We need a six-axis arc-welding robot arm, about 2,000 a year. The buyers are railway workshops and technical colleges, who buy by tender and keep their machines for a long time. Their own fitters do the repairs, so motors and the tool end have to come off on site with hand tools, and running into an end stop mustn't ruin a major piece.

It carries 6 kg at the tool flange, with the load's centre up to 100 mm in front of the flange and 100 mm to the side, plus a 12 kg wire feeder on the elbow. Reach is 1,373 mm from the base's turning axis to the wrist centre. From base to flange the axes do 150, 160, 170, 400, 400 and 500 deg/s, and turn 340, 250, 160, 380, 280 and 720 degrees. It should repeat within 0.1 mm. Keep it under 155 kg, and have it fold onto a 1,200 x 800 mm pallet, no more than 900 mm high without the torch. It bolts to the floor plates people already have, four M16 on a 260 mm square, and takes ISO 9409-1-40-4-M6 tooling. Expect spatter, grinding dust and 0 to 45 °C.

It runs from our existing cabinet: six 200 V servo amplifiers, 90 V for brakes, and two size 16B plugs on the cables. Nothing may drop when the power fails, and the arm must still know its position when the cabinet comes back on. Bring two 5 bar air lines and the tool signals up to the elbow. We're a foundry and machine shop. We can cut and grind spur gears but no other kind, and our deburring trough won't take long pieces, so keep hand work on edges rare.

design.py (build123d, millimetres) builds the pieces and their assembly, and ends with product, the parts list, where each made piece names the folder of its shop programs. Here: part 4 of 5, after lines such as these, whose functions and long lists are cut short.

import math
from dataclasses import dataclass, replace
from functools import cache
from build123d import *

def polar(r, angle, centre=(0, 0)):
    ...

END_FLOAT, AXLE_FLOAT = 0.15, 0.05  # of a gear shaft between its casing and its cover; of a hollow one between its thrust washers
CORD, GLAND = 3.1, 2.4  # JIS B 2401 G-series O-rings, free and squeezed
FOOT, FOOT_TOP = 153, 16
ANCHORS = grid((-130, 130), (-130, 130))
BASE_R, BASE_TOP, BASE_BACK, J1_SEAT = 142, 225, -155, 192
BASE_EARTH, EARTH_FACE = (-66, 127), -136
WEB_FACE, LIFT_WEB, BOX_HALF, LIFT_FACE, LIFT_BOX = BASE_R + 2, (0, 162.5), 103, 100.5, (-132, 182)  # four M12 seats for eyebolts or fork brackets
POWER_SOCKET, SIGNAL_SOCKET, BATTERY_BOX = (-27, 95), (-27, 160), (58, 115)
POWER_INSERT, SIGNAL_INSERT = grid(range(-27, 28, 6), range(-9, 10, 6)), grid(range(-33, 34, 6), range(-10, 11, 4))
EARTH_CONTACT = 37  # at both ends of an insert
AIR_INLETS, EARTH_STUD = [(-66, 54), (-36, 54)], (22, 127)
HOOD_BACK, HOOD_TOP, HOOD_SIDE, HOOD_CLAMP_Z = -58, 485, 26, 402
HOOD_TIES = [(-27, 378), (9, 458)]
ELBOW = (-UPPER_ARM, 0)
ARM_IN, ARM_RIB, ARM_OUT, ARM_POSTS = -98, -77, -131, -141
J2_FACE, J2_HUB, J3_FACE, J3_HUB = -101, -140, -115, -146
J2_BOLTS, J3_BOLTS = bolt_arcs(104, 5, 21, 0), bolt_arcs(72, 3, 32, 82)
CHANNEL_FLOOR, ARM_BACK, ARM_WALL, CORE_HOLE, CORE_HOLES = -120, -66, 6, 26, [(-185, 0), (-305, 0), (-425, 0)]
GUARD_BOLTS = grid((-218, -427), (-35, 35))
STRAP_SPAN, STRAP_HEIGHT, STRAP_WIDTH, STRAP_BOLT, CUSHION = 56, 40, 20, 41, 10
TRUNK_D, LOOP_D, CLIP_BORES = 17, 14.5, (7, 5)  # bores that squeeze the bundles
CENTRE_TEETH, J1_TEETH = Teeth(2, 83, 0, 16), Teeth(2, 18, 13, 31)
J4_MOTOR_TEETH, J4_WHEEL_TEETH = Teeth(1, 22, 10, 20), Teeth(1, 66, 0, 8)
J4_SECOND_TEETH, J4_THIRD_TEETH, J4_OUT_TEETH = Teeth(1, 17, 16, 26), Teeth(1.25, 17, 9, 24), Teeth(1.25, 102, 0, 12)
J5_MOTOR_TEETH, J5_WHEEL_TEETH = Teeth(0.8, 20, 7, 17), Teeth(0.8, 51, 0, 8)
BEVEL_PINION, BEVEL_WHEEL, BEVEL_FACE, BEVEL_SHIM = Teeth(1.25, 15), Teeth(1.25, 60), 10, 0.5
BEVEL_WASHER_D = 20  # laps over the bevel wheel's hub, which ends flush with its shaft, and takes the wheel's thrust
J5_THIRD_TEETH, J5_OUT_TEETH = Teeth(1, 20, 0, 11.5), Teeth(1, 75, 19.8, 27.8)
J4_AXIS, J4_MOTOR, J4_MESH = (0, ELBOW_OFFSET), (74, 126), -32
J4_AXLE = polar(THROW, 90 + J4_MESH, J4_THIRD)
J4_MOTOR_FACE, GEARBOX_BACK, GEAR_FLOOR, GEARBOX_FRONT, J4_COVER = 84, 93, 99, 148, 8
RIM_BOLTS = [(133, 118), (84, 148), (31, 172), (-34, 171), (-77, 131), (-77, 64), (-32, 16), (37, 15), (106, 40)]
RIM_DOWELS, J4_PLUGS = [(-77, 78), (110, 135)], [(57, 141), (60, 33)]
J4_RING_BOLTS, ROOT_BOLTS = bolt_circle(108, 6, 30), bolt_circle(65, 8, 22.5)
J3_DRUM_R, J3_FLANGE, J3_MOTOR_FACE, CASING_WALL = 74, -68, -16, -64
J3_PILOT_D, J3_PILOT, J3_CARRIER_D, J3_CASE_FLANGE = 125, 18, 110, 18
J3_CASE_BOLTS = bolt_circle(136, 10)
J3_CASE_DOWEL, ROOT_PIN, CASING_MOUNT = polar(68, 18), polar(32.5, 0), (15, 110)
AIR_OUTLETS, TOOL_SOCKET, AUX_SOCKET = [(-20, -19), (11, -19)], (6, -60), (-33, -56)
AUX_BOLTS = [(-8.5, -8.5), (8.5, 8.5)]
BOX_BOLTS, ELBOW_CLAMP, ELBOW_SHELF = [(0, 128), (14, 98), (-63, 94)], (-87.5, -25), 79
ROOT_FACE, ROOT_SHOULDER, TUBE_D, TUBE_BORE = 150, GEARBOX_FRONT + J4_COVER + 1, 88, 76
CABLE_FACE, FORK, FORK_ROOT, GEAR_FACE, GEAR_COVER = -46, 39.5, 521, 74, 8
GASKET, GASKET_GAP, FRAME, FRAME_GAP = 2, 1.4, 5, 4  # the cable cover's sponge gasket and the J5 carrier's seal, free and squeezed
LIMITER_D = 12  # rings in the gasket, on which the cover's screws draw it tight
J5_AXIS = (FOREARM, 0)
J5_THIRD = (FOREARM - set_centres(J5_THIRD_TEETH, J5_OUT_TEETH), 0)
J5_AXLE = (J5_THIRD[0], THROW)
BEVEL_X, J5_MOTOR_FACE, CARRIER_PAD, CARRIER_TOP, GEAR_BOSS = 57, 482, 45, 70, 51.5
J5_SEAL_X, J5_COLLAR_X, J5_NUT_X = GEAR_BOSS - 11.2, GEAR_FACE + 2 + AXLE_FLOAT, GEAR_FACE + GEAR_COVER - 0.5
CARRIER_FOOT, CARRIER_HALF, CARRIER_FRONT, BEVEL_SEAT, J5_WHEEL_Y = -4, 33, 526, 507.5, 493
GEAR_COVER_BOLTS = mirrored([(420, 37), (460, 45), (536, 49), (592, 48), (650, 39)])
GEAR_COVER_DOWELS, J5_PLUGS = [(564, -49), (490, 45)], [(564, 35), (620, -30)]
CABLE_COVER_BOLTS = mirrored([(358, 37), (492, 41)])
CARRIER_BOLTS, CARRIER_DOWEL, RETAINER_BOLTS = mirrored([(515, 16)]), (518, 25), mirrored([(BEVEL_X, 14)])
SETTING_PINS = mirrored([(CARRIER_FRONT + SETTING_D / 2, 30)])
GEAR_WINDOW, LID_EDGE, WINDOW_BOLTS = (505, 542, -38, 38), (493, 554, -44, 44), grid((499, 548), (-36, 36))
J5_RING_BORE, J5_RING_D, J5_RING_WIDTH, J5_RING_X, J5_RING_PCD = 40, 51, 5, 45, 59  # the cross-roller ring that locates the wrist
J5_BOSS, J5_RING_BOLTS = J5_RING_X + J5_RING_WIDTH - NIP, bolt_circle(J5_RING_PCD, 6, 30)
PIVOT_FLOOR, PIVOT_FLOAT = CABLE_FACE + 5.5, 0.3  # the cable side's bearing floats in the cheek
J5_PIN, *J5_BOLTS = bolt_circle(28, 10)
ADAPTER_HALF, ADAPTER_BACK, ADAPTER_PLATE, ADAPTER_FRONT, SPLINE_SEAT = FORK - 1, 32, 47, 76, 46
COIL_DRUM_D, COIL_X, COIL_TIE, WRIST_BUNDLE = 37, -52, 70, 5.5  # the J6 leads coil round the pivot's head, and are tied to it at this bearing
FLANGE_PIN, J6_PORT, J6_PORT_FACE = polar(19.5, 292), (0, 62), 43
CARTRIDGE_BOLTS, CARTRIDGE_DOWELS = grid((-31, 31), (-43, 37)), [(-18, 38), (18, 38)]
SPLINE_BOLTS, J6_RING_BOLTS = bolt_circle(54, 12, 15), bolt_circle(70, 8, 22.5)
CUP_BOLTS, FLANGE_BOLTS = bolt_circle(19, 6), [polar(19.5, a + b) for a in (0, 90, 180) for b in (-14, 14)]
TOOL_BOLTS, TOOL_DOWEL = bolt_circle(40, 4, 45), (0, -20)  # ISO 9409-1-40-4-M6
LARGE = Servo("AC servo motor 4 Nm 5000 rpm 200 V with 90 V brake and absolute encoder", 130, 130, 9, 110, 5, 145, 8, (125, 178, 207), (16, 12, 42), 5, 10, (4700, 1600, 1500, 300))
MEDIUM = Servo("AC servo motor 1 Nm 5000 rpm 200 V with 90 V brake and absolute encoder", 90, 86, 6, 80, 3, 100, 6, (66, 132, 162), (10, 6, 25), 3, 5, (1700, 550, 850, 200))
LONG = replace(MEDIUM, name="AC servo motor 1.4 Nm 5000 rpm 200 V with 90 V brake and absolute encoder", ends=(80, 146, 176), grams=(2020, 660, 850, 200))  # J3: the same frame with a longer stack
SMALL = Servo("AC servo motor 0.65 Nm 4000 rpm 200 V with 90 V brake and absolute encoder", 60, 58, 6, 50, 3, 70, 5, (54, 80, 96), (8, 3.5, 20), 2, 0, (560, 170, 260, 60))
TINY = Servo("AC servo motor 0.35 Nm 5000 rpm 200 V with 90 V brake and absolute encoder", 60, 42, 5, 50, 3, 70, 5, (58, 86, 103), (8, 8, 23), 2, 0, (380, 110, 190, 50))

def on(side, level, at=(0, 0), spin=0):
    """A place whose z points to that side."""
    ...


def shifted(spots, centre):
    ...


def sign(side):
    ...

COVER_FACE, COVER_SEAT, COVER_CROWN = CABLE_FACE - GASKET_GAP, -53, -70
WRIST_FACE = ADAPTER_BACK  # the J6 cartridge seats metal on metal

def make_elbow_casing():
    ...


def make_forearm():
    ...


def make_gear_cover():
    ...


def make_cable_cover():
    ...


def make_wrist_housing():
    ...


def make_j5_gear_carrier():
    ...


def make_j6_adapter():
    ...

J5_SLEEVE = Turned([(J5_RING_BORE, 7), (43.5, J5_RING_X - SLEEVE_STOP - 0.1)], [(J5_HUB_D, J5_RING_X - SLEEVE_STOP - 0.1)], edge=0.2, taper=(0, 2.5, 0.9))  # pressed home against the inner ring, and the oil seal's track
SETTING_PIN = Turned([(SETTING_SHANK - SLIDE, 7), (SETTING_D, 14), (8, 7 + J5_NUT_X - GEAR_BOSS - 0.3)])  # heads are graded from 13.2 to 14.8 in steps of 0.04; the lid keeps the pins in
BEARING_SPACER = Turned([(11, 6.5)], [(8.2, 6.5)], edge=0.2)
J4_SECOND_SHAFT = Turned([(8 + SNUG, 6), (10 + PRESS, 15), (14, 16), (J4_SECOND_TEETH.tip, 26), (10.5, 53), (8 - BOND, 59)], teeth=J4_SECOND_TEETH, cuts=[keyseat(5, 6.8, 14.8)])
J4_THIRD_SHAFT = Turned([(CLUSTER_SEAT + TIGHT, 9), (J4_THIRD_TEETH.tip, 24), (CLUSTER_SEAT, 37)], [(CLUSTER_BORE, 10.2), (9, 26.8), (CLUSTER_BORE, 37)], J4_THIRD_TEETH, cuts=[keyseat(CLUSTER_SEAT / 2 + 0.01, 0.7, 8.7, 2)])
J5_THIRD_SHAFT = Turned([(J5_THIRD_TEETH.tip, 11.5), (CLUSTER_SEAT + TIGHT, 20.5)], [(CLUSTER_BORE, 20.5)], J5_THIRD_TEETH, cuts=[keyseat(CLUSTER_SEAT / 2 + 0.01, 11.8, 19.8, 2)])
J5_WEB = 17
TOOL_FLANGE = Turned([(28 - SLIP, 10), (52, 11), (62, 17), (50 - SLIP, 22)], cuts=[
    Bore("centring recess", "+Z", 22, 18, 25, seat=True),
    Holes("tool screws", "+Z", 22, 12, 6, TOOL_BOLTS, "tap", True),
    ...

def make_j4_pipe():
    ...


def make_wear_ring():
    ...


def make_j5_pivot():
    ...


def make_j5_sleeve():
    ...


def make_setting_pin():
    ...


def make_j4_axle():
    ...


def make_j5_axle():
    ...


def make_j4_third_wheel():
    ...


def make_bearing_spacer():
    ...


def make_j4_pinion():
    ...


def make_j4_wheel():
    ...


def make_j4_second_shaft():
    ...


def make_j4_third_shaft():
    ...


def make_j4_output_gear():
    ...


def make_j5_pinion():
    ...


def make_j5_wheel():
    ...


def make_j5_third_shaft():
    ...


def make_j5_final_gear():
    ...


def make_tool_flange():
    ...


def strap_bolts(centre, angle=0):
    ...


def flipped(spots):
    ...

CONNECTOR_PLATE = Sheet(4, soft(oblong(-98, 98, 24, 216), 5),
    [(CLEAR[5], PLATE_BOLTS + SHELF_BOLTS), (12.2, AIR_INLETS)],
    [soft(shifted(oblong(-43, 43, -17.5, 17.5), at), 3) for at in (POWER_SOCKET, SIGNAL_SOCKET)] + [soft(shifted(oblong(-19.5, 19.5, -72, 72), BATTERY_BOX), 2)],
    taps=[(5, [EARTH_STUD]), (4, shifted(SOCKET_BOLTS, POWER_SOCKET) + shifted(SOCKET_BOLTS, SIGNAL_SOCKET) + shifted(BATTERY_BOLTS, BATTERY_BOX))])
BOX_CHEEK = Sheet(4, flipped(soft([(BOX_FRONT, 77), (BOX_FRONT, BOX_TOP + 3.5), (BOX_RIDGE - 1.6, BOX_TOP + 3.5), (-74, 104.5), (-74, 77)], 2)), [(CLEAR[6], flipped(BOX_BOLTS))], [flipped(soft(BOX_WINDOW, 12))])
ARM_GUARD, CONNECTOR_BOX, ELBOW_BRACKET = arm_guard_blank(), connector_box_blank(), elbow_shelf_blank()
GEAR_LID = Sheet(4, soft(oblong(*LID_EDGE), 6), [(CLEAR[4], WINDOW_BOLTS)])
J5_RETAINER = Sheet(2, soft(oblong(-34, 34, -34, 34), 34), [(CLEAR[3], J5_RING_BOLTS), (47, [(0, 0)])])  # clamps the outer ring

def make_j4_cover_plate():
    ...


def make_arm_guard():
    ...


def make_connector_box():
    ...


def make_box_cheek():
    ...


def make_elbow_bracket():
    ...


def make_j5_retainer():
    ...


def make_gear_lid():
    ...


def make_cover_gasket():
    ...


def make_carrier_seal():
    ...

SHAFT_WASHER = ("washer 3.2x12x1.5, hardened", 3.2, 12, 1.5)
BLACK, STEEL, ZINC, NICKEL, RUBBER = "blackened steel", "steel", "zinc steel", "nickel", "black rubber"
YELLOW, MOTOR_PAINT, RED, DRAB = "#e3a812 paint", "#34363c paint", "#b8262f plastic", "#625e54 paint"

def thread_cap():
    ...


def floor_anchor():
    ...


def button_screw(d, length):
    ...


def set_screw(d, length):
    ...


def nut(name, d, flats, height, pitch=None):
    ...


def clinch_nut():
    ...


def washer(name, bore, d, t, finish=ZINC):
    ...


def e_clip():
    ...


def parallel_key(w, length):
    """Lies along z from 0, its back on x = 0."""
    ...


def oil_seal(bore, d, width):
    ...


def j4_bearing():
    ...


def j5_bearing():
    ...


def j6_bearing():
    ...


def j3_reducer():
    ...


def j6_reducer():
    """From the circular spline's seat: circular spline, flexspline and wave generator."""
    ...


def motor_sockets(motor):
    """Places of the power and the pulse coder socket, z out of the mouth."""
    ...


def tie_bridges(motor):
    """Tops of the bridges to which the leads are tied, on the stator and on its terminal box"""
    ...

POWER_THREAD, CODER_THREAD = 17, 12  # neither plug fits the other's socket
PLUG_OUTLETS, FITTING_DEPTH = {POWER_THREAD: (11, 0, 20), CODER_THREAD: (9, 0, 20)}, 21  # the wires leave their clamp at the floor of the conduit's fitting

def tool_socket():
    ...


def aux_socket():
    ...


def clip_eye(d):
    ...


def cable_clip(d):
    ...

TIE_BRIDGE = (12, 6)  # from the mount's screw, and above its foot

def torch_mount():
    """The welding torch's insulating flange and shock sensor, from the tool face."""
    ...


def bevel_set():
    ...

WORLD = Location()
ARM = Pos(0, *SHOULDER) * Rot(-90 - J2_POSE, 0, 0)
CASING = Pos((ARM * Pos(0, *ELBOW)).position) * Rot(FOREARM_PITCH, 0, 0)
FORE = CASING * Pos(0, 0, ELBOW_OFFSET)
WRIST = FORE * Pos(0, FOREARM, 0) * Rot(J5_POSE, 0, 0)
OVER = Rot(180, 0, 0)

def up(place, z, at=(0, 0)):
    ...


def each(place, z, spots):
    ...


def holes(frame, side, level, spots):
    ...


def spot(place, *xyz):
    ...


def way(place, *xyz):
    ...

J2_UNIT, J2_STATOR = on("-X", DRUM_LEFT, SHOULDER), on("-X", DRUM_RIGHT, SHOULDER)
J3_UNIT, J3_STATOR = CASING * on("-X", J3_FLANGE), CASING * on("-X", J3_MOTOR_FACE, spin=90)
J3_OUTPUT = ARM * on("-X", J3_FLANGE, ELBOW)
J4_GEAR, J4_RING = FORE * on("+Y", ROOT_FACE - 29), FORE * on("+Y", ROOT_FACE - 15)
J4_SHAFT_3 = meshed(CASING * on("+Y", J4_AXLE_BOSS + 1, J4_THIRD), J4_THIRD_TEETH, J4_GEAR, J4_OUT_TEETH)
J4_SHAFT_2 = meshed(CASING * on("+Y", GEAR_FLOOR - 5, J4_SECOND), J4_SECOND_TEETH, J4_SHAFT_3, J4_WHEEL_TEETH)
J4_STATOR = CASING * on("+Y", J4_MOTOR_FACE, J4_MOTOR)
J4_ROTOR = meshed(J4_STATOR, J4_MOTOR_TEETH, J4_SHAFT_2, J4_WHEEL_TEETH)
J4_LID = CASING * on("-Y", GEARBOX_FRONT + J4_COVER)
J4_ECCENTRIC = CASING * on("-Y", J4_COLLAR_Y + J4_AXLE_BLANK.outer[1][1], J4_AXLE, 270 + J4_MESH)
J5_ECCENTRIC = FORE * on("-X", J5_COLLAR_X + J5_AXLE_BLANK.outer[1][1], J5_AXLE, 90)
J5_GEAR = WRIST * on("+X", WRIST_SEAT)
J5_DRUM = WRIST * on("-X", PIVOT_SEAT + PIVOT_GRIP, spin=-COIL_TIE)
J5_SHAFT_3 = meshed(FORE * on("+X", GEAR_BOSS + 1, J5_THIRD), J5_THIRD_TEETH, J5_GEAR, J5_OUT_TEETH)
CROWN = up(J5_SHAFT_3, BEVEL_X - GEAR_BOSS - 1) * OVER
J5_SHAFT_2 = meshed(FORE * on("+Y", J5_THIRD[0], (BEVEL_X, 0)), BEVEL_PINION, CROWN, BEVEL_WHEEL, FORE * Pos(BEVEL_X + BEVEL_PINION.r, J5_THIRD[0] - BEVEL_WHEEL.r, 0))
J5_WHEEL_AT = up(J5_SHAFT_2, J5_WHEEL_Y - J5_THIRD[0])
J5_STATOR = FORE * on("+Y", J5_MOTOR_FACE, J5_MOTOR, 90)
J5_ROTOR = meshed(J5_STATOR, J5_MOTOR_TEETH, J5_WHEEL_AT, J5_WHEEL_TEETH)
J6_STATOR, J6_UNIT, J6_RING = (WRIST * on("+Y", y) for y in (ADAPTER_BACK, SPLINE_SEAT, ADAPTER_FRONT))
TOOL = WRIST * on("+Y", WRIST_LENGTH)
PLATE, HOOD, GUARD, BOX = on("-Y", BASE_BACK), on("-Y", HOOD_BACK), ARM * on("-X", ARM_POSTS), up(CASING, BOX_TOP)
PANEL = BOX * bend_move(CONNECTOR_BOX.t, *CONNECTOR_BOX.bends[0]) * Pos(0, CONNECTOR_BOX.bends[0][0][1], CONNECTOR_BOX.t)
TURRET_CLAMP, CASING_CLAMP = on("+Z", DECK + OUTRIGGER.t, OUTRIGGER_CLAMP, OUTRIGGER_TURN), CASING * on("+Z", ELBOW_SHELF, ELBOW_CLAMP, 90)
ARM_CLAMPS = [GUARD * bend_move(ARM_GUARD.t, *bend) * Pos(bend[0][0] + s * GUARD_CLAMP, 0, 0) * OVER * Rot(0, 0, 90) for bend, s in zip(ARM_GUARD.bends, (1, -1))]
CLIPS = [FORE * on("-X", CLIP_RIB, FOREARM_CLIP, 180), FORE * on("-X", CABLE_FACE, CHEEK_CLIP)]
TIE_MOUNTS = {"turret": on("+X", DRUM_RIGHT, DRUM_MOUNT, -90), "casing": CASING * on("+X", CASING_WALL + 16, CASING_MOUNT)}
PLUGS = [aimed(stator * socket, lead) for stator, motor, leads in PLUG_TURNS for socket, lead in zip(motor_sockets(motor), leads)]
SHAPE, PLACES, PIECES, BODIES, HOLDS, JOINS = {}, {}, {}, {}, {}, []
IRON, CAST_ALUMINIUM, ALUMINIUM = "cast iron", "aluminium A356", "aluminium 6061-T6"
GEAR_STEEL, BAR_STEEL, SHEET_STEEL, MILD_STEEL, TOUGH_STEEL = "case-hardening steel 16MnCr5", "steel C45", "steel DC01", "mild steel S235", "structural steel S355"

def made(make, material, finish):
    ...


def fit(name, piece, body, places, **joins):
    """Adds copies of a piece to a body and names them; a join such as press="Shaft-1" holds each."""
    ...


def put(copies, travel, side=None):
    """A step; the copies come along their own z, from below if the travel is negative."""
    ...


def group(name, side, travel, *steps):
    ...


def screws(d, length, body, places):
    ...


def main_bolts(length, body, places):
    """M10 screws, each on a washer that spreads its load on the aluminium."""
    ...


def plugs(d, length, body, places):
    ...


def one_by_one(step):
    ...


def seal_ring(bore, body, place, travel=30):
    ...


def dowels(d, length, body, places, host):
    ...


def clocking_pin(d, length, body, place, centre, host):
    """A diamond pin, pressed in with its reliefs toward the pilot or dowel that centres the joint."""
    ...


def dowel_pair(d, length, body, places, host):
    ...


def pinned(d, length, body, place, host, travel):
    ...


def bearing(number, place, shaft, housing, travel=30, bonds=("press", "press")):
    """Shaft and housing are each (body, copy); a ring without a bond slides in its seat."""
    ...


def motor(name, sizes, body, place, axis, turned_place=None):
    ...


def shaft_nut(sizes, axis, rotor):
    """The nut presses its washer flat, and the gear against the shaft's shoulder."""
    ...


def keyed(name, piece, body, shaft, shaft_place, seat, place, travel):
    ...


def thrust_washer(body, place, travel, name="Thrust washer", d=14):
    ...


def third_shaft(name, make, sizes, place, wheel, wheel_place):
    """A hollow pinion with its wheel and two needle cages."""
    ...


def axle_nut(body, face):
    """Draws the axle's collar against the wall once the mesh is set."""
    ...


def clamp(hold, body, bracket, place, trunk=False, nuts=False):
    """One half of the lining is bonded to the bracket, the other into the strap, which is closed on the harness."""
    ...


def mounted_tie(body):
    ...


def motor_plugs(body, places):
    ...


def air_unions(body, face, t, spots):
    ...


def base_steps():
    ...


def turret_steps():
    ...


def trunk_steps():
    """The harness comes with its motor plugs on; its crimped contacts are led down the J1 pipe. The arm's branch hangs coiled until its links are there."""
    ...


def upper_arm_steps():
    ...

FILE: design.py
def elbow_steps():
    carrier, case, gear = j3_reducer()
    second = ("J4 second shaft", "J4 second shaft-1")
    return [*group(
        "elbow", way(J3_UNIT, 0, 0, -1), 60,
        put(fit("Elbow casing", made(make_elbow_casing, CAST_ALUMINIUM, YELLOW), "casing", CASING), 10),
        *mounted_tie("casing"),
        put(fit("J4 rear oil seal", oil_seal(40, 52, 7), "casing", FORE * on("+Y", GEAR_FLOOR - 7), press="Elbow casing-1"), 70),
        *group(second[0], way(J4_SHAFT_2), 70,
               put(fit(second[0], made(make_j4_second_shaft, GEAR_STEEL, STEEL), second[0], J4_SHAFT_2), 10),
               *keyed("J4 wheel", made(make_j4_wheel, GEAR_STEEL, STEEL), *second, J4_SHAFT_2, J4_SECOND_SHAFT.cuts[0], up(J4_SHAFT_2, 7), -30),
               bearing("698", J4_SHAFT_2, second, ("casing", None), -15, ("press", None))),
        thrust_washer("casing", up(J4_SHAFT_3, -1), 50),
        *third_shaft("J4 third shaft", make_j4_third_shaft, J4_THIRD_SHAFT, J4_SHAFT_3, ("J4 third wheel", made(make_j4_third_wheel, GEAR_STEEL, STEEL)), up(J4_SHAFT_3, 1)),
        thrust_washer("casing", up(J4_SHAFT_3, J4_THIRD_SHAFT.length + AXLE_FLOAT), 15),
        put(fit("J4 axle", made(make_j4_axle, GEAR_STEEL, STEEL), "casing", J4_ECCENTRIC), -55),
        bearing("698", up(J4_SHAFT_2, 53), second, ("casing", None), 10, ("glue", None)),  # retaining compound
        clocking_pin(5, 12, "casing", CASING * on("-X", J3_FLANGE + 8, J3_CASE_DOWEL), J3_UNIT, "Elbow casing-1"),
        *dowel_pair(5, 12, "casing", holes(CASING, "+Y", GEARBOX_FRONT - 8, RIM_DOWELS), "Elbow casing-1"),
        seal_ring(74.4, "casing", up(J4_STATOR, MEDIUM.spigot + GLAND / 2), -15),
        *group("J4 motor", way(J4_STATOR, 0, 0, -1), 50,
               motor("Medium motor", MEDIUM, "casing", J4_STATOR, "J4", J4_ROTOR),
               put(fit("J4 pinion", made(make_j4_pinion, GEAR_STEEL, STEEL), "J4 rotor", up(J4_ROTOR, MEDIUM.shaft[1])), 35), *shaft_nut(MEDIUM, "J4", J4_ROTOR)),
        screws(6, 14, "casing", holes(CASING, "-Y", J4_MOTOR_FACE - MEDIUM.flange, MEDIUM.bolts(J4_MOTOR)[:3])),
        seal_ring(119.4, "casing", up(J3_UNIT, -J3_PILOT - GLAND / 2)),
        put(fit("J3 reducer case", case, "casing", J3_UNIT) + fit("J3 reducer carrier", carrier, "upper arm", J3_OUTPUT), 50),
        screws(6, 30, "casing", each(J3_UNIT, J3_CASE_FLANGE, J3_CASE_BOLTS)),
        seal_ring(74.4, "casing", up(J3_STATOR, MEDIUM.spigot + GLAND / 2), -15),
        *group("J3 motor", way(J3_STATOR, 0, 0, -1), 50,
               motor("J3 motor", LONG, "casing", J3_STATOR, "J3"),
               put(fit("J3 reducer input", gear, "J3 rotor", up(J3_STATOR, MEDIUM.shaft[1])), 35), *shaft_nut(MEDIUM, "J3", J3_STATOR)),
        screws(6, 14, "casing", each(J3_STATOR * OVER, MEDIUM.flange, MEDIUM.bolts())),
        seal_ring(99.4, "upper arm", ARM * on("-X", J3_FACE + GLAND / 2, ELBOW))),
        *main_bolts(45, "upper arm", holes(ARM, "-X", J3_HUB, shifted(J3_BOLTS, ELBOW)))]


def wrist_steps():
    """A preloaded cross-roller ring, held by a retainer outside and a pressed sleeve inside, locates the wrist on the stiff gear side; the ball bearing in the thin cheek floats."""
    inner, outer = j5_bearing()
    ring, retainer = (FORE * on("+X", x, J5_AXIS) for x in (J5_RING_X, J5_RING_X + J5_RING_WIDTH))
    return [
        put(fit("J5 oil seal", oil_seal(40, 48, 4), "forearm", FORE * on("+X", J5_SEAL_X, J5_AXIS), press="Forearm-1"), 40),
        put(fit("Wrist housing", made(make_wrist_housing, CAST_ALUMINIUM, YELLOW), "wrist", WRIST), 150, way(FORE, 0, 1, 0)),
        *group("J5 output", way(J5_GEAR), 45,
               put(fit("J5 final gear", made(make_j5_final_gear, GEAR_STEEL, STEEL), "wrist", J5_GEAR), 10),
               put(fit("J5 retainer", made(make_j5_retainer, TOUGH_STEEL, STEEL), "forearm", retainer), -25),
               put(fit("J5 bearing inner ring", inner, "wrist", ring, press="J5 final gear-1") + fit("J5 bearing outer ring", outer, "forearm", ring), -20),
               put(fit("J5 sleeve", made(make_j5_sleeve, BAR_STEEL, STEEL), "wrist", up(ring, -J5_SLEEVE.length), press="J5 final gear-1"), -15)),
        put(fit("Button screw M3x8", button_screw(3, 8), "forearm", each(retainer, J5_RETAINER.t, J5_RING_BOLTS)), 30),
        pinned(4, 20, "wrist", up(J5_GEAR, -5, J5_PIN), "Wrist housing-1", 45),
        put(fit("Button screw M4x25", button_screw(4, 25), "wrist", each(J5_GEAR, J5_WEB, J5_BOLTS)), 30),
        *group("J5 pivot", way(J5_DRUM), 25,
               put(fit("J5 pivot", made(make_j5_pivot, BAR_STEEL, BLACK), "wrist", J5_DRUM, press="Wrist housing-1"), 10),
               bearing("6707", FORE * on("-X", PIVOT_FLOOR - PIVOT_FLOAT, J5_AXIS), ("wrist", "J5 pivot-1"), ("forearm", None), -20, ("press", None))),
    ]


def j5_drive_steps():
    """The carrier lies loose on its dowel until the last mesh is set. The two setting pins then give the bevel pinion its mounting distance,
    and by their difference aim it at the wheel's axis."""
    pinion, wheel = bevel_set()
    along = lambda y: up(J5_SHAFT_2, y - J5_THIRD[0])
    second, carrier, spacer = ("J5 second shaft", "Bevel pinion-1"), ("forearm", "J5 gear carrier-1"), made(make_bearing_spacer, BAR_STEEL, STEEL)
    retainers = holes(FORE, "+Y", CARRIER_FRONT, RETAINER_BOLTS)
    right, hub = way(FORE, 1, 0, 0), up(J5_ROTOR, SMALL.shaft[1])
    shim = washer("shim ring 8x11x0.5, chosen from 0.2 to 0.8 in steps of 0.02 to fill the stack under the clip", 8.1, 11, BEVEL_SHIM, STEEL)
    lid = FORE * on("+X", J5_NUT_X)
    return [
        dowels(4, 10, "forearm", FORE * on("+X", CARRIER_PAD - 6, CARRIER_DOWEL), "Forearm-1"),
        *group("J5 drive", right, 100,
               put(fit("J5 gear carrier", made(make_j5_gear_carrier, ALUMINIUM, "aluminium"), "forearm", FORE), 10),
               put(fit("Carrier seal", made(make_carrier_seal, "rubber NBR", RUBBER), "forearm", FORE * on("-Y", J5_WHEEL_Y - 4), glue=carrier[1]), 12),
               put(fit("J5 wheel", made(make_j5_wheel, GEAR_STEEL, STEEL), second[0], J5_WHEEL_AT, glue=second[1]), 45, right),  # keyed, with retaining compound
               *group("bevel shaft", way(J5_SHAFT_2), 40,
                      put(fit("Bevel pinion", pinion, second[0], J5_SHAFT_2), 10),
                      *(step for y in (CARRIER_FRONT - 6, BEVEL_SEAT) for step in (
                          bearing("698", along(y), second, carrier, -40, ("press", None)), put(fit("Bearing spacer", spacer, second[0], along(y - BEARING_SPACER.length)), -35))),
                      put(fit("Key 2x2x8", parallel_key(2, 8), second[0], up(J5_WHEEL_AT, 0, (2.8, 0))), 10, way(J5_WHEEL_AT, 1, 0, 0))),
               {"put": fit("Bevel shim", shim, second[0], along(J5_WHEEL_Y - BEVEL_SHIM)), "path": [[-2.7 * v for v in way(J5_SHAFT_2)], [25 * v for v in right]]},
               put(fit("Retaining clip", e_clip(), second[0], FORE * on("+Y", J5_WHEEL_Y - BEVEL_SHIM - 0.7, (BEVEL_X, 0), 180), snap=second[1]), 25, right),
               *(put(fit("Shaft washer", washer(*SHAFT_WASHER), "forearm", at), 25, way(FORE, 0, 0, z)) for at, (_, z) in zip(retainers, RETAINER_BOLTS)),  # keep the outer rings in
               put(fit("Button screw M3x6", button_screw(3, 6), "forearm", [up(at, SHAFT_WASHER[-1]) for at in retainers]), 15),
               *group("J5 motor", way(J5_STATOR, 0, 0, -1), 30,
                      motor("J5 motor", SMALL, "forearm", J5_STATOR, "J5", J5_ROTOR),
                      put(fit("J5 pinion", made(make_j5_pinion, GEAR_STEEL, STEEL), "J5 rotor", hub), 25),
                      *(put(fit("Set screw M3x4", set_screw(3, 4), "J5 rotor", hub * on(side, sign(side) * 8, (0, 3.5))), 8) for side in ("-X", "+Y"))),
               screws(5, 12, "forearm", each(J5_STATOR * OVER, SMALL.flange, SMALL.bolts()))),
        thrust_washer("forearm", up(J5_SHAFT_3, -1), 30),
        *third_shaft("J5 third shaft", make_j5_third_shaft, J5_THIRD_SHAFT, J5_SHAFT_3, ("Bevel wheel", wheel), CROWN),
        thrust_washer("forearm", up(J5_SHAFT_3, J5_THIRD_SHAFT.length + AXLE_FLOAT), 10, "Bevel thrust washer", BEVEL_WASHER_D),  # the pair sets the bevel wheel's mounting distance
        put(fit("J5 axle", made(make_j5_axle, GEAR_STEEL, STEEL), "forearm", J5_ECCENTRIC), -35),
        *dowel_pair(4, 10, "forearm", holes(FORE, "+X", GEAR_FACE - 6, GEAR_COVER_DOWELS), "Forearm-1"),
        put(fit("Gear cover", made(make_gear_cover, CAST_ALUMINIUM, YELLOW), "forearm", FORE), 20, right),
        screws(4, 12, "forearm", holes(FORE, "+X", GEAR_FACE + 4, GEAR_COVER_BOLTS)),
        put(fit("Flush plug M6", set_screw(6, GEAR_COVER), "forearm", holes(FORE, "+X", GEAR_FACE + GEAR_COVER, J5_PLUGS)), 12),
        *axle_nut("forearm", FORE * on("+X", J5_NUT_X, J5_AXLE)),
        put(fit("Setting pin", made(make_setting_pin, BAR_STEEL, STEEL), "forearm", holes(FORE, "+X", GEAR_BOSS - SETTING_PIN.outer[0][1], SETTING_PINS)), 45),
        put(fit("Plain washer M5", washer("ISO7089 M5", 5.3, 10, 1), "forearm", holes(FORE, "+X", CARRIER_TOP, CARRIER_BOLTS)), 20),
        screws(5, 35, "forearm", holes(FORE, "+X", CARRIER_TOP + 1, CARRIER_BOLTS)),
        put(fit("Gear lid", made(make_gear_lid, ALUMINIUM, YELLOW), "forearm", lid), 15),
        put(fit("Button screw M4x10", button_screw(4, 10), "forearm", each(lid, GEAR_LID.t, WINDOW_BOLTS)), 15),
    ]


def forearm_steps():
    inner, outer = j4_bearing()
    return [*group(
        "forearm", way(J4_GEAR), 80,
        put(fit("Forearm", made(make_forearm, CAST_ALUMINIUM, YELLOW), "forearm", FORE), 10),
        *wrist_steps(),
        *j5_drive_steps(),
        *cartridge_steps(),
        put(fit("Wrist clip", cable_clip(CLIP_BORES[1]), "forearm", CLIPS[1]), 30), screws(4, 8, "forearm", up(CLIPS[1], 1.6)),
        put(fit("Wear ring", made(make_wear_ring, BAR_STEEL, STEEL), "forearm", FORE * on("-Y", ROOT_SHOULDER), glue="Forearm-1"), 15),  # retaining compound
        put(fit("J4 cover", made(make_j4_cover_plate, ALUMINIUM, YELLOW), "casing", J4_LID), 20),
        put(fit("J4 front oil seal", oil_seal(80, 95, 5), "casing", up(J4_LID, 1, J4_AXIS), press="J4 cover-1"), 20),
        put(fit("J4 bearing inner ring", inner, "forearm", J4_RING) + fit("J4 bearing outer ring", outer, "casing", J4_RING), -20),
        *one_by_one(screws(5, 20, "casing", holes(FORE, "+Y", GEARBOX_FRONT + J4_COVER, J4_RING_BOLTS))),
        put(fit("J4 output gear", made(make_j4_output_gear, GEAR_STEEL, STEEL), "forearm", J4_GEAR), -20),
        pinned(5, 40, "forearm", up(J4_GEAR, 0, ROOT_PIN), "Forearm-1", -45),
        screws(5, 40, "forearm", each(J4_GEAR * OVER, 0, ROOT_BOLTS)),
        put(fit("J4 pipe", made(make_j4_pipe, BAR_STEEL, BLACK), "forearm", up(J4_GEAR, -32), press="J4 output gear-1"), -20)),
        *one_by_one(screws(5, 20, "casing", holes(CASING, "+Y", GEARBOX_FRONT + J4_COVER, RIM_BOLTS))),
        *axle_nut("casing", CASING * on("+Y", GEARBOX_FRONT + J4_COVER, J4_AXLE)),
        plugs(6, 8, "casing", holes(CASING, "+Y", GEARBOX_FRONT + J4_COVER, J4_PLUGS))]

def cartridge_steps():
    spline, cup, generator = j6_reducer()
    inner, outer = j6_bearing()
    flange = up(TOOL, -TOOL_FLANGE.length)
    return [
        *dowel_pair(4, 10, "wrist", holes(WRIST, "+Y", WRIST_FACE - 5, CARTRIDGE_DOWELS), "Wrist housing-1"),
        *group("J6 cartridge", way(TOOL), 110,
               put(fit("J6 adapter", made(make_j6_adapter, "ductile iron", BLACK), "wrist", WRIST), 10),
               *group("J6 output", way(TOOL), 50,
                      put(fit("Tool flange", made(make_tool_flange, BAR_STEEL, BLACK), "flange", flange), 10),
                      put(fit("J6 bearing inner ring", inner, "flange", J6_RING) + fit("J6 bearing outer ring", outer, "wrist", J6_RING), -20),
                      pinned(3, 16, "flange", up(flange, 3, FLANGE_PIN), "Tool flange-1", 25),
                      screws(4, 16, "flange", each(flange, 16, FLANGE_BOLTS)),
                      put(fit("Flexspline", cup, "flange", J6_UNIT), -20),
                      screws(5, 12, "flange", each(up(J6_UNIT, 28.5) * OVER, 0, CUP_BOLTS)))[:1],
               put(fit("Circular spline", spline, "wrist", J6_UNIT), 40), screws(3, 14, "wrist", each(J6_UNIT, 7.5, SPLINE_BOLTS)),
               *(put(fit("Flush plug M5", set_screw(5, 8), "wrist", WRIST * on(side, sign(side) * (J6_PORT_FACE - 0.3), J6_PORT)), 12) for side in ("+Z", "-Z")),
               put(["@J6 output"], 50, way(TOOL)), screws(3, 20, "wrist", each(J6_RING, 12, J6_RING_BOLTS)),
               *group("J6 motor", way(TOOL, 0, 0, -1), 40,
                      motor("J6 motor", TINY, "wrist", J6_STATOR, "J6"),
                      put(fit("Wave generator", generator, "J6 rotor", up(J6_STATOR, TINY.shaft[1])), 25),
                      put(fit("Shaft washer", washer(*SHAFT_WASHER), "J6 rotor", up(J6_STATOR, TINY.shaft[2] + 1)), 10),
                      screws(3, 8, "J6 rotor", up(J6_STATOR, TINY.shaft[2] + 2.5))),
               screws(5, 12, "wrist", each(J6_STATOR * OVER, TINY.flange, TINY.bolts()))),
        screws(5, 25, "wrist", holes(WRIST, "+Y", ADAPTER_PLATE, CARTRIDGE_BOLTS)),
    ]


def dressing_steps():
    """The guard's clamps are closed on the bundle while the guard is held off the arm; the elbow's clamp is closed last."""
    guard = group("arm guard", way(GUARD), 50,
                  put(fit("Arm guard", made(make_arm_guard, MILD_STEEL, YELLOW), "upper arm", GUARD), 10),
                  *(step for hold, at in zip(("shoulder", "elbow"), ARM_CLAMPS) for step in clamp(hold, "upper arm", "Arm guard-1", at, nuts=True)))
    cushion, *strap = clamp("casing", "casing", "Elbow bracket-1", CASING_CLAMP)
    cheek = CASING * on("-X", CASING_WALL)
    return [
        *group("connector box", way(CASING, 0, -1, 1), 90,
               *group("box weldment", way(BOX), 10,
                      put(fit("Box cheek", made(make_box_cheek, MILD_STEEL, YELLOW), "casing", cheek), 10),
                      put(fit("Connector box", made(make_connector_box, MILD_STEEL, YELLOW), "casing", BOX, weld="Box cheek-1"), 10, way(BOX, 1, 0, 0))),  # TIG, along the outer corner
               put(fit("Tool socket", tool_socket(), "casing", up(PANEL, 0, TOOL_SOCKET)), 20),
               put(fit("Socket nut", nut("jam nut M24x1, 27 across", 24, 27, 4, 1), "casing", up(PANEL, -CONNECTOR_BOX.t, TOOL_SOCKET) * OVER), 15),
               *air_unions("casing", PANEL, CONNECTOR_BOX.t, AIR_OUTLETS),
               put(fit("Aux socket", aux_socket(), "casing", up(PANEL, 0, AUX_SOCKET)), -20), screws(3, 8, "casing", each(PANEL, 0, shifted(AUX_BOLTS, AUX_SOCKET)))),
        *group("elbow bracket", way(cheek), 20,
               put(fit("Elbow bracket", made(make_elbow_bracket, MILD_STEEL, YELLOW), "casing", up(cheek, BOX_CHEEK.t)), 10),
               put(fit("Clinch nut M5", clinch_nut(), "casing", each(CASING_CLAMP * OVER, ELBOW_BRACKET.t, strap_bolts((0, 0))), press="Elbow bracket-1"), 5)),
        screws(6, 16, "casing", each(cheek, BOX_CHEEK.t + ELBOW_BRACKET.t, flipped(BOX_BOLTS))),
        cushion,
        *motor_plugs("casing", PLUGS[4:]),
        *guard, screws(8, 16, "upper arm", each(GUARD, ARM_GUARD.t, GUARD_BOLTS)), *strap,
        put(fit("Cable clip", cable_clip(CLIP_BORES[0]), "forearm", CLIPS[0]), 30), screws(4, 8, "forearm", up(CLIPS[0], 1.6)),
    ]


def closing_steps():
    flange, sensor = torch_mount()
    return [
        put(fit("Cover gasket", made(make_cover_gasket, "foam", RUBBER), "forearm", FORE * on("-X", CABLE_FACE), glue="Forearm-1"), 30),  # self-adhesive
        put(fit("Gasket limiter", washer("shim ring DIN 988 6x12x1.4", 6.1, LIMITER_D, GASKET_GAP, STEEL), "forearm", holes(FORE, "-X", CABLE_FACE, CABLE_COVER_BOLTS)), 10),
        put(fit("Cable cover", made(make_cable_cover, CAST_ALUMINIUM, YELLOW), "forearm", FORE), 30, way(FORE, -1, 0, 0)),
        screws(6, 16, "forearm", holes(FORE, "-X", COVER_SEAT, CABLE_COVER_BOLTS)),
        put(fit("Torch flange", flange, "flange", TOOL), 15), screws(6, 16, "flange", each(TOOL, 7, TOOL_BOLTS)),
        put(fit("Shock sensor", sensor, "flange", TOOL), 15),
        *one_by_one(put(fit("Anchor washer", washer("heavy washer DIN 7349 M16", 17, 40, 6), "base", holes(WORLD, "+Z", FOOT_TOP, ANCHORS)), 15)),
        *one_by_one(put(fit("Anchor screw", floor_anchor(), "base", holes(WORLD, "+Z", FOOT_TOP + 6, ANCHORS)), 30)),
        *(put(fit("Thread cap", thread_cap(), "base", [on(side, sign(side) * WEB_FACE, LIFT_WEB), on(side, sign(side) * LIFT_FACE, LIFT_BOX)]), 16) for side in ("+X", "-X")),  # in place of the eyebolts
    ]


# ======== Wiring
# Amplifiers, supplies and the two-channel stop circuit, which drops the amplifiers' contactor and the brakes, are in the cabinet.
# Power socket:  six amplifier outputs, 200 V three-phase, 5.8 A (J1, J2), 3.2 A (J3), 2.3 A (J4), 1.5 A (J5) and 1.9 A (J6), each with PE and a 90 V 0.4 A brake output.
# Signal socket: 5 V 0.3 A and a serial pair for each pulse coder; 24 V 1 A with five inputs and five outputs for the tool socket; 24 V and two inputs for the shock sensor's socket.
# Battery box:   6 V to each pulse coder, which keeps its count while the cabinet is off.
# Frame earth:   from the power socket's two leading contacts to a bare spot on the base casting and to the plate's stud, each on a serrated washer.
# The trunk has no jacketed multicore cables: fine-stranded PTFE wires lie loose, so that they bear the 600 degrees a metre
# of twist along J1 and J4. Each serial line is a thin screened twisted pair, whose drain wire has a pin of its own in every plug.
# Outside the castings no wire lies open: the trunk runs in closed spatter sleeves of silicone-coated glass cloth, with shrink tube between the loops' cuffs and the clamps,
# and each lead to the J1 to J4 motors in a conduit of its own, from inside the trunk's sleeve into the sealed fitting of its plug.
# Power plugs are M17 and pulse coder plugs M12. Like plugs can't be swapped: J1's leads don't reach J2, nor J4's J3.

CUFF = 17  # the loose fabric covers of both loops are tied off on the trunk's shrink tube, this far from each clamp
SLEEVE, CONDUIT = "grey sleeve", "conduit 7"
MOTOR_CORES = (("U", "red"), ("V", "white"), ("W", "black"), ("PE", "green-yellow"), ("BK+", "brown"), ("BK-", "blue"))
CODER_CORES = (("5V", "red"), ("0V", "black"), ("RD", "white"), ("XRD", "green"), ("BAT+", "orange"), ("BAT-", "grey"), ("screen", "yellow"))
CODER_WIRES, SERIAL_D = ("AWG22", "AWG22", None, None, "AWG26", "AWG26", None), 2.6
TOOL_NETS = ["24V", "24V return", *(f"R{kind}{k}" for kind in "IO" for k in range(1, 6))]
AUX_NETS = ["24V", "24V return", "Hand broken", "Air pressure"]
COLOURS = "brown blue white green pink yellow black grey red violet orange tan".split()
MOTOR_WIRES = {"J1": ("AWG18", 5.8), "J2": ("AWG18", 5.8), "J3": ("AWG20", 3.2), "J4": ("AWG20", 2.3), "J5": ("AWG24", 1.5), "J6": ("AWG24", 1.9)}  # size, amps


def leads(axis, power):
    """Net, colour and current of each pin of a motor's or a pulse coder's plug."""
    phase = MOTOR_WIRES[axis][1]
    cores, amps = (MOTOR_CORES, (phase, phase, phase, 0, 0.4, 0.4)) if power else (CODER_CORES, (0.3, 0.3, 0.02, 0.02, 0.001, 0.001, 0))
    return [(net if net in ("PE", "BAT+", "BAT-") else f"{axis} {net}", colour, a) for (net, colour), a in zip(cores, amps)]


def cable(kind, d, socket, first_pin, to, cores):
    return {"kind": kind, "d": d, "from": socket, "to": to, "cores": [[net, str(first_pin + k), str(1 + k), colour, amps] for k, (net, colour, amps) in enumerate(cores)]}


def axis_wiring(axis, power, signal, motor, coder):
    """The single wires and the serial pair of one axis; power and signal are each (end, pins before this axis's)."""
    sizes = [f"{size} PTFE 600 V" for size in [MOTOR_WIRES[axis][0]] * 4 + ["AWG24"] * 2]
    wires = [[net, f"{power[0]}.{power[1] + k}", f"{motor}.{k}", f"{size} flex {colour}", amps] for k, (size, (net, colour, amps)) in enumerate(zip(sizes, leads(axis, True)), 1)]
    pins = list(enumerate(zip(CODER_WIRES, leads(axis, False)), 1))
    wires += [[net, f"{signal[0]}.{signal[1] + k}", f"{coder}.{k}", f"{size} PTFE 600 V flex {colour}", amps] for k, (size, (net, colour, amps)) in pins if size]
    cores = [[net, str(signal[1] + k), str(k), colour, amps] for k, (size, (net, colour, amps)) in pins if not size]
    return wires, {"kind": "3x0.14 screened robot cable, FEP, twisted pair and drain", "d": SERIAL_D, "from": signal[0], "to": coder, "cores": cores}


def end(copy, by, place, **words):
    """The lead leaves along the place's z."""
    return {"on": copy, "by": by, "at": spot(place), "out": way(place), "row": way(place, 1, 0, 0), **words}


def via(frame, *points):
    return [spot(frame, *p) for p in points]


def clipped(copy, place, d):
    return {"by": copy, "at": spot(place, 0, *clip_eye(d)), "along": way(place, 1, 0, 0)}


def tied(copy, place, d):
    return {"tie": copy, "at": spot(place, TIE_BRIDGE[0], 0, TIE_BRIDGE[1] + d / 2), "along": way(place, 1, 0, 0)}


def lashed(copy, stator, sizes, k):
    """A conduit tied on a bridge of a motor."""
    return {"tie": copy, "at": spot(stator * tie_bridges(sizes)[k], 0, 0, 5.5), "along": way(stator)}


def inline(mate, side, z, by):
    place = FORE * on(side, 432, (-34, z))
    return {"by": by, "mates": mate, "body": "forearm", "at": spot(place), "out": way(place), "row": way(FORE)}


def covered(cover, *runs):
    return [{"via": run, "cover": cover} for run in runs]


def arm_harness():
    inside = lambda depth, at: on("+Y", BASE_BACK - CONNECTOR_PLATE.t + depth, at)
    pins = lambda insert, at: {str(k): spot(inside(10, pin)) for k, pin in enumerate(shifted(insert, at), 1)}
    under = lambda depth, at: up(PANEL, -depth, at) * OVER
    coder_pins, arm_built = len(CODER_CORES), {"after": "Coder plug-4"}
    first_tool = 6 * coder_pins
    first_aux = first_tool + len(TOOL_NETS)
    ends = {"power": end("Power socket-1", "ferrule", inside(10, POWER_SOCKET), pins=pins(POWER_INSERT[:36] + [(EARTH_CONTACT, 0), (-EARTH_CONTACT, 0)], POWER_SOCKET)),
            "signal": end("Signal socket-1", "ferrule", inside(10, SIGNAL_SOCKET), pins=pins(SIGNAL_INSERT[:first_aux + len(AUX_NETS)], SIGNAL_SOCKET)),
            "battery": end("Battery box-1", "lead", inside(46, BATTERY_BOX) * Rot(0, 0, 90), pitch=2),
            "base earth": {"on": "Earth stud-1", "by": "ring M5", "at": spot(on("-Y", EARTH_FACE - 0.6, BASE_EARTH)), "out": [1, 0, 0], "row": [0, -1, 0]},
            "earth": {"on": "Earth stud-2", "by": "ring M5", "at": spot(inside(CONNECTOR_PLATE.t + 0.6, EARTH_STUD)), "out": [-1, 0, 0], "row": [0, 1, 0]},
            "tool": end("Tool socket-1", "Micro-Fit 2x6", under(10, TOOL_SOCKET), **arm_built), "aux": end("Aux socket-1", "Nano-Fit 2x2", under(10, AUX_SOCKET), **arm_built),
            "J6 motor": inline("Wrist.motor feed", "-Y", 7, "Micro-Fit 2x3") | arm_built, "J6 coder": inline("Wrist.coder feed", "-Y", -9, "Nano-Fit 2x4") | arm_built}
    for name, by, socket in zip(("J5 motor", "J5 coder"), ("Micro-Fit 2x3", "Nano-Fit 2x4"), motor_sockets(SMALL)):
        ends[name] = end("J5 motor stator-1", by, J5_STATOR * socket, **arm_built)
    outlet = lambda plug, d: plug * Pos(*PLUG_OUTLETS[d]) * Rot(0, 90, 0)
    for k, (axis, size, copy) in enumerate((("J1", "Large", 1), ("J2", "Large", 2), ("J3", "J3", 1), ("J4", "Medium", 1))):
        power, signal = PLUGS[2 * k:2 * k + 2]
        host, when = ("stator", {}) if size == "Large" else ("brake", arm_built)
        ends[f"{axis} motor"] = end(f"{size} motor {host}-{copy}", "M17 7", outlet(power, POWER_THREAD), drawn=f"Motor plug-{k + 1}", **when)
        ends[f"{axis} coder"] = end(f"{size} motor pulse coder-{copy}", "M12 8", outlet(signal, CODER_THREAD), drawn=f"Coder plug-{k + 1}", **when)
    wires = [["PE", "power.37", "earth.1", "1.5 mm2 green-yellow"], ["PE", "power.38", "base earth.1", "1.5 mm2 green-yellow"]]
    for name, first, nets in (("tool", first_tool, TOOL_NETS), ("aux", first_aux, AUX_NETS)):
        for k, (net, colour) in enumerate(zip(nets, COLOURS), 1):
            size, amps = ("AWG24", 1) if name == "tool" and "24V" in net else ("AWG26", 0.2)
            wires.append([net, f"signal.{first + k}", f"{name}.{k}", f"{size} PTFE 600 V flex {colour}", amps])
    cables = []
    for k, axis in enumerate(MOTOR_WIRES):
        singles, serial = axis_wiring(axis, ("power", len(MOTOR_CORES) * k), ("signal", coder_pins * k), f"{axis} motor", f"{axis} coder")
        wires += singles + [[net, f"battery.{2 * k + j + 1}", f"signal.{coder_pins * k + 5 + j}", f"AWG26 {colour}", 0.001] for j, (net, colour) in enumerate(CODER_CORES[4:6])]
        cables.append(serial)
    for k, (inlet, outlet) in enumerate(zip(AIR_INLETS, AIR_OUTLETS), 1):
        ends |= {f"air in {k}": end(f"Air union-{k}", "fitting", inside(14, inlet)), f"air out {k}": end(f"Air union-{k + 2}", "fitting", under(14, outlet), **arm_built)}
        cables.append({"kind": "PU hose 6x4", "d": 6, "from": f"air in {k}", "to": f"air out {k}"})
    channel = (CHANNEL_FLOOR + ARM_POSTS) / 2
    return {
        "name": "Arm", "after": "Coder plug-2", "ends": ends, "cables": cables, "wires": wires,
        "holds": {**HOLDS, "forearm": clipped("Cable clip-1", CLIPS[0], CLIP_BORES[0]) | {"after": "Cable clip-1"},
                  "drum": tied("Tie mount-1", TIE_MOUNTS["turret"], 8), "J4 tie": tied("Tie mount-2", TIE_MOUNTS["casing"], 9) | arm_built,
                  "J2 tie": lashed("Large motor stator-2", J2_STATOR, LARGE, 0),
                  "J3 power tie": lashed("J3 motor stator-1", J3_STATOR, LONG, 0) | arm_built, "J3 coder tie": lashed("J3 motor stator-1", J3_STATOR, LONG, 1) | arm_built,
                  "cuff 1": cuff(TURRET_CLAMP, 1), "cuff 2": cuff(ARM_CLAMPS[0], -1), "cuff 3": cuff(ARM_CLAMPS[1], 1), "cuff 4": cuff(CASING_CLAMP, 1),
                  "arm tie": {"tie": "Turret hood-1", "at": [-28, HOOD_BACK + 9, HOOD_TIES[0][1]], "along": [-0.3, 0, -1]},
                  "J1 tie": {"tie": "Turret hood-1", "at": [23, HOOD_BACK - 1.5, HOOD_TIES[1][1]], "along": [0.4, -0.9, 0.1]}},
        "runs": [
            ["power", 100, "base"], ["signal", 150, "base"], ["air in 1", 115, "base"], ["air in 2", 100, "base"],
            ["power", 88, [-22, -122, 112], [-8, -140, 127], "earth"], ["power", 190, [-27, -85, 105], [-27, -85, 130], [-35, -130, 128], "base earth"],
            {"via": ["signal", 140, [-14, -106, 152], [35, -88, 128], "battery"], "cover": "tape"},
            *covered(SLEEVE,
                     ["base", 505, [0, -15, 70], [0, 0, 110], [0, 0, 300], "hood"],  # twists along the J1 axis
                     ["hood", 100, [11, -15, 445], "J1 tie"],
                     ["hood", 150, [8, 8, 445], [14, 38, 462], [19, 66, 448], "drum"],
                     ["hood", 180, [2, -4, 445], [-12, -25, 462], [-25, -46, 440], "arm tie", 150, [-55, -58, 348], [-85, -82, 344], [-104, -68, 344], "turret"],
                     ["shoulder", 365, *via(ARM, (channel, -220, 0), (channel, -425, 0)), "elbow"],
                     ["casing", 95, *via(CASING, (-55, -23, 102), (-38, -5, 108)), "J4 tie"],
                     ["J4 tie", 385, *via(FORE, (0, 90, 0), (0, 170, 0), (-20, 320, -2)), "forearm"],  # twists along the J4 axis
                     ["casing", 115, *via(CASING, (-25, -20, 92)), "tool"], ["casing", 70, "aux"]),
            *covered("grey shrink", ["turret", CUFF, "cuff 1"], ["cuff 2", CUFF, "shoulder"], ["elbow", CUFF, "cuff 3"], ["cuff 4", CUFF, "casing"]),
            {"via": ["cuff 1", 374, [-135, 30, 335], [-160, 95, 330], [-176, 124, 395], [-178, 85, 448], "cuff 2"], "cover": f"{SLEEVE} 40"},
            {"via": ["cuff 3", 250, [-180, -400, 430], [-192, -460, 440], [-180, -500, 490], [-140, -505, 535], "cuff 4"], "cover": f"{SLEEVE} 44"},
            *covered(CONDUIT,
                     ["J1 tie", 101, "J1 motor"], ["J1 tie", 97, "J1 coder"],
                     ["drum", 141, [26, 84, 380], [48, 110, 364], "J2 motor"], ["drum", 150, [38, 78, 375], "J2 tie", 81, "J2 coder"],
                     ["casing", 175, *via(CASING, (-40, -33, 95), (0, -62, 55)), "J3 power tie", 62, "J3 motor"],
                     ["casing", 170, *via(CASING, (-40, -30, 93), (0, -48, 55)), "J3 coder tie", 106, *via(CASING, (90, -56, 36)), "J3 coder"],
                     ["casing", 163, *via(CASING, (-40, -23, 94), (0, -25, 72)), "J4 motor"],
                     ["casing", 168, *via(CASING, (-40, -26, 94), (0, -42, 72)), "J4 coder"]),
            ["casing", 120, *via(CASING, (-45, -15, 103), (-24, 3, 122)), "air out 1"],
            ["casing", 145, *via(CASING, (-40, -16, 103), (-5, 5, 118)), "air out 2"],
            ["forearm", 80, "J5 motor"], ["forearm", 80, "J5 coder"], ["forearm", 55, "J6 motor"], ["forearm", 53, "J6 coder"],
        ]}


def cuff(place, side):
    return {"at": spot(place, 0, side * CUFF, STRAP_HEIGHT / 2), "along": way(place, 0, 1, 0)}


def wrist_harness():
    """The leads lie in a greased braid, coiled like a clock spring round the pivot's head: 1.05 turns at J5 = -140, 1.85 at 140.
    They are tied to the head, so the stretch through the pivot turns with the wrist and doesn't twist. The ties are ETFE, for 150 C."""
    wound = (COIL_DRUM_D + WRIST_BUNDLE) / 2
    turns = [*((3, 27, bearing) for bearing in range(-90, 91, 45)), (2, 38, 140), (0, 52, 175), (-3, 38, 212), (-3, 26, 270), (-3, 25, 315)]
    coil = via(FORE, *((COIL_X + x, *polar(r, bearing, J5_AXIS)) for x, r, bearing in turns))
    inward = via(WRIST, *((x, *polar(r, COIL_TIE + turn)) for x, r, turn in ((-51, 16, 80), (-46, 10, 140), (-36, 7, 180), (-26, 14, 150))))
    ends = {"motor feed": inline("Arm.J6 motor", "+Y", 7, "Micro-Fit 2x3"), "coder feed": inline("Arm.J6 coder", "+Y", -9, "Nano-Fit 2x4")}
    for name, by, socket in zip(("motor", "coder"), ("Micro-Fit 2x3", "Nano-Fit 2x4"), motor_sockets(TINY)):
        ends[name] = end("J6 motor stator-1", by, J6_STATOR * socket)
    wires, serial = axis_wiring("J6", ("motor feed", 0), ("coder feed", 0), "motor", "coder")
    return {
        "name": "Wrist", "after": "Gear cover-1", "ends": ends, "wires": wires, "cables": [serial],
        "holds": {"cheek": clipped("Wrist clip-1", CLIPS[1], CLIP_BORES[1]) | {"after": "Wrist clip-1"},
                  "pivot": {"tie": "J5 pivot-1", "at": spot(WRIST, COIL_X, *polar(wound + 0.35, COIL_TIE)), "along": way(WRIST, 0, *polar(1, COIL_TIE + 95)), "after": "Wrist clip-1"},
                  "cartridge": {"tie": "J6 motor brake-1", "at": spot(WRIST, -24.3, -42, -6), "along": way(WRIST, 0, -1, 0)}},
        "runs": [*([name, 105, *via(FORE, (-51, 485, z)), "cheek"] for name, z in (("motor feed", -8), ("coder feed", -16))),
                 *covered("braid", ["cheek", 355, *coil, "pivot", 101, *inward, "cartridge"]),
                 ["cartridge", 95, *via(WRIST, (-23, -58, -20), (-10, -46, -28)), "motor"], ["cartridge", 120, *via(WRIST, (-23, -64, -20), (-4, -60, -29)), "coder"]]}


def sensor_lead():
    """The shock sensor's own cord; it goes on with the torch cable, outside the robot."""
    tip = TOOL * on("+Z", 190, (-20, 42))
    return {"name": "Sensor",
            "ends": {"switch": end("Shock sensor-1", "lead", TOOL * on("+Z", 58, (0, -57))), "tip": {"by": "open", "body": "flange", "at": spot(tip), "out": way(tip, 0, 0, -1)}},
            "cables": [cable("2x0.25 flex cable", 4.5, "switch", 1, "tip", [("24V", "brown", 0.1), ("Hand broken", "blue", 0.1)])],
            "runs": covered("spiral", ["switch", 182, *via(TOOL, (-6, -48, 90), (-20, -10, 115), (-20, 32, 150)), "tip"])}


# ======== Motion

def hinge(name, parent, child, place, travel=None, **words):
    return {"name": name, "type": "hinge", "on": parent, "moves": child, "at": spot(place), "axis": way(place), **({"range": travel} if travel else {}), **words}


def spindle(name, parent, place):
    return hinge(name, parent, name, place)


def gearing(follows, drive, ratio, between, unit=False):
    return {"follows": follows, "drive": drive, "ratio": ratio, "between": between, **({"unit": True} if unit else {})}


def drive(joint, name, copy, torque, ratio, speed, bears):
    """Stall torque times the ratio at 75% efficiency, and 2.5 times that for a moment, as far as the gearing bears each."""
    rated, peak = (round(min(0.75 * torque * ratio * times, limit)) for times, limit in zip((1, 2.5), bears))
    return {"joint": joint, "by": [f"{name} stator-{copy}", f"{name} rotor-{copy}"], "rated": rated, "peak": peak, "speed": speed, "brake": True}


def step_up(wheel, pinion):
    return wheel.count / pinion.count


J1_STAGE = step_up(CENTRE_TEETH, J1_TEETH)
J4_STAGES = step_up(J4_OUT_TEETH, J4_THIRD_TEETH), step_up(J4_WHEEL_TEETH, J4_SECOND_TEETH), step_up(J4_WHEEL_TEETH, J4_MOTOR_TEETH)
J5_STAGES = step_up(J5_OUT_TEETH, J5_THIRD_TEETH), step_up(BEVEL_WHEEL, BEVEL_PINION), step_up(J5_WHEEL_TEETH, J5_MOTOR_TEETH)

if __name__ == "__main__":
    order = [*base_steps(), *turret_steps(), *trunk_steps(), *upper_arm_steps(), *elbow_steps(), *forearm_steps(), *dressing_steps(), *closing_steps()]

    assembly = Compound(children=[
        *[place * SHAPE["Base"] for place in PLACES["Base"]],  # Base
        *[place * SHAPE["Diamond pin 8x20"] for place in PLACES["Diamond pin 8x20"]],  # Diamond pin 8x20
        *[place * SHAPE["Grease plug M10"] for place in PLACES["Grease plug M10"]],  # Grease plug M10
        *[place * SHAPE["Stop block"] for place in PLACES["Stop block"]],  # Stop block
        *[place * SHAPE["Screw M8x40"] for place in PLACES["Screw M8x40"]],  # Screw M8x40
        *[place * SHAPE["O ring 150"] for place in PLACES["O ring 150"]],  # O ring 150
        *[place * SHAPE["O ring 100"] for place in PLACES["O ring 100"]],  # O ring 100
        *[place * SHAPE["J1 reducer carrier"] for place in PLACES["J1 reducer carrier"]],  # J1 reducer carrier
        *[place * SHAPE["J1 reducer case"] for place in PLACES["J1 reducer case"]],  # J1 reducer case
        *[place * SHAPE["J1 reducer input"] for place in PLACES["J1 reducer input"]],  # J1 reducer input
        *[place * SHAPE["O ring 60"] for place in PLACES["O ring 60"]],  # O ring 60
        *[place * SHAPE["J1 pipe"] for place in PLACES["J1 pipe"]],  # J1 pipe
        *[place * SHAPE["Screw M4x10"] for place in PLACES["Screw M4x10"]],  # Screw M4x10
        *[place * SHAPE["Screw M12x80"] for place in PLACES["Screw M12x80"]],  # Screw M12x80
        *[place * SHAPE["Centre gear"] for place in PLACES["Centre gear"]],  # Centre gear
        *[place * SHAPE["Screw M5x20"] for place in PLACES["Screw M5x20"]],  # Screw M5x20
        *[place * SHAPE["Bearing 6813 inner ring"] for place in PLACES["Bearing 6813 inner ring"]],  # Bearing 6813 inner ring
        *[place * SHAPE["Bearing 6813 outer ring"] for place in PLACES["Bearing 6813 outer ring"]],  # Bearing 6813 outer ring
        *[place * SHAPE["O ring 175"] for place in PLACES["O ring 175"]],  # O ring 175
        *[place * SHAPE["Turret"] for place in PLACES["Turret"]],  # Turret
        *[place * SHAPE["J1 oil seal"] for place in PLACES["J1 oil seal"]],  # J1 oil seal
        *[place * SHAPE["Tie mount"] for place in PLACES["Tie mount"]],  # Tie mount
        *[place * SHAPE["Screw M4x8"] for place in PLACES["Screw M4x8"]],  # Screw M4x8
        *[place * SHAPE["Stop pin"] for place in PLACES["Stop pin"]],  # Stop pin
        *[place * SHAPE["Hardened washer M10"] for place in PLACES["Hardened washer M10"]],  # Hardened washer M10
        *[place * SHAPE["Screw M10x50"] for place in PLACES["Screw M10x50"]],  # Screw M10x50
        *[place * SHAPE["O ring 105"] for place in PLACES["O ring 105"]],  # O ring 105
        *[place * SHAPE["Large motor stator"] for place in PLACES["Large motor stator"]],  # Large motor stator
        *[place * SHAPE["Large motor rotor"] for place in PLACES["Large motor rotor"]],  # Large motor rotor
        *[place * SHAPE["Large motor brake"] for place in PLACES["Large motor brake"]],  # Large motor brake
        *[place * SHAPE["Large motor pulse coder"] for place in PLACES["Large motor pulse coder"]],  # Large motor pulse coder
        *[place * SHAPE["J1 pinion"] for place in PLACES["J1 pinion"]],  # J1 pinion
        *[place * SHAPE["Washer M10"] for place in PLACES["Washer M10"]],  # Washer M10
        *[place * SHAPE["Nut M10"] for place in PLACES["Nut M10"]],  # Nut M10
        *[place * SHAPE["Screw M8x20"] for place in PLACES["Screw M8x20"]],  # Screw M8x20
        *[place * SHAPE["Turret hood"] for place in PLACES["Turret hood"]],  # Turret hood
        *[place * SHAPE["Hood cheek"] for place in PLACES["Hood cheek"]],  # Hood cheek
        *[place * SHAPE["Screw M6x16"] for place in PLACES["Screw M6x16"]],  # Screw M6x16
        *[place * SHAPE["Outrigger"] for place in PLACES["Outrigger"]],  # Outrigger
        *[place * SHAPE["Grease nipple"] for place in PLACES["Grease nipple"]],  # Grease nipple
        *[place * SHAPE["Grease plug M6"] for place in PLACES["Grease plug M6"]],  # Grease plug M6
        *[place * SHAPE["O ring 165"] for place in PLACES["O ring 165"]],  # O ring 165
        *[place * SHAPE["J2 reducer case"] for place in PLACES["J2 reducer case"]],  # J2 reducer case
        *[place * SHAPE["J2 reducer carrier"] for place in PLACES["J2 reducer carrier"]],  # J2 reducer carrier
        *[place * SHAPE["J2 reducer input"] for place in PLACES["J2 reducer input"]],  # J2 reducer input
        *[place * SHAPE["Motor plug"] for place in PLACES["Motor plug"]],  # Motor plug
        *[place * SHAPE["Coder plug"] for place in PLACES["Coder plug"]],  # Coder plug
        *[place * SHAPE["Toothed washer M5"] for place in PLACES["Toothed washer M5"]],  # Toothed washer M5
        *[place * SHAPE["Earth stud"] for place in PLACES["Earth stud"]],  # Earth stud
        *[place * SHAPE["Connector plate"] for place in PLACES["Connector plate"]],  # Connector plate
        *[place * SHAPE["Battery box"] for place in PLACES["Battery box"]],  # Battery box
        *[place * SHAPE["Power socket"] for place in PLACES["Power socket"]],  # Power socket
        *[place * SHAPE["Signal socket"] for place in PLACES["Signal socket"]],  # Signal socket
        *[place * SHAPE["D cell"] for place in PLACES["D cell"]],  # D cell
        *[place * SHAPE["Battery lid"] for place in PLACES["Battery lid"]],  # Battery lid
        *[place * SHAPE["Nut M5"] for place in PLACES["Nut M5"]],  # Nut M5
        *[place * SHAPE["Air union"] for place in PLACES["Air union"]],  # Air union
        *[place * SHAPE["Union nut"] for place in PLACES["Union nut"]],  # Union nut
        *[place * SHAPE["Base shelf"] for place in PLACES["Base shelf"]],  # Base shelf
        *[place * SHAPE["Screw M5x10"] for place in PLACES["Screw M5x10"]],  # Screw M5x10
        *[place * SHAPE["Trunk cushion"] for place in PLACES["Trunk cushion"]],  # Trunk cushion
        *[place * SHAPE["Cable strap"] for place in PLACES["Cable strap"]],  # Cable strap
        *[place * SHAPE["Screw M5x8"] for place in PLACES["Screw M5x8"]],  # Screw M5x8
        *[place * SHAPE["Screw M5x12"] for place in PLACES["Screw M5x12"]],  # Screw M5x12
        *[place * SHAPE["Loop cushion"] for place in PLACES["Loop cushion"]],  # Loop cushion
        *[place * SHAPE["O ring 135"] for place in PLACES["O ring 135"]],  # O ring 135
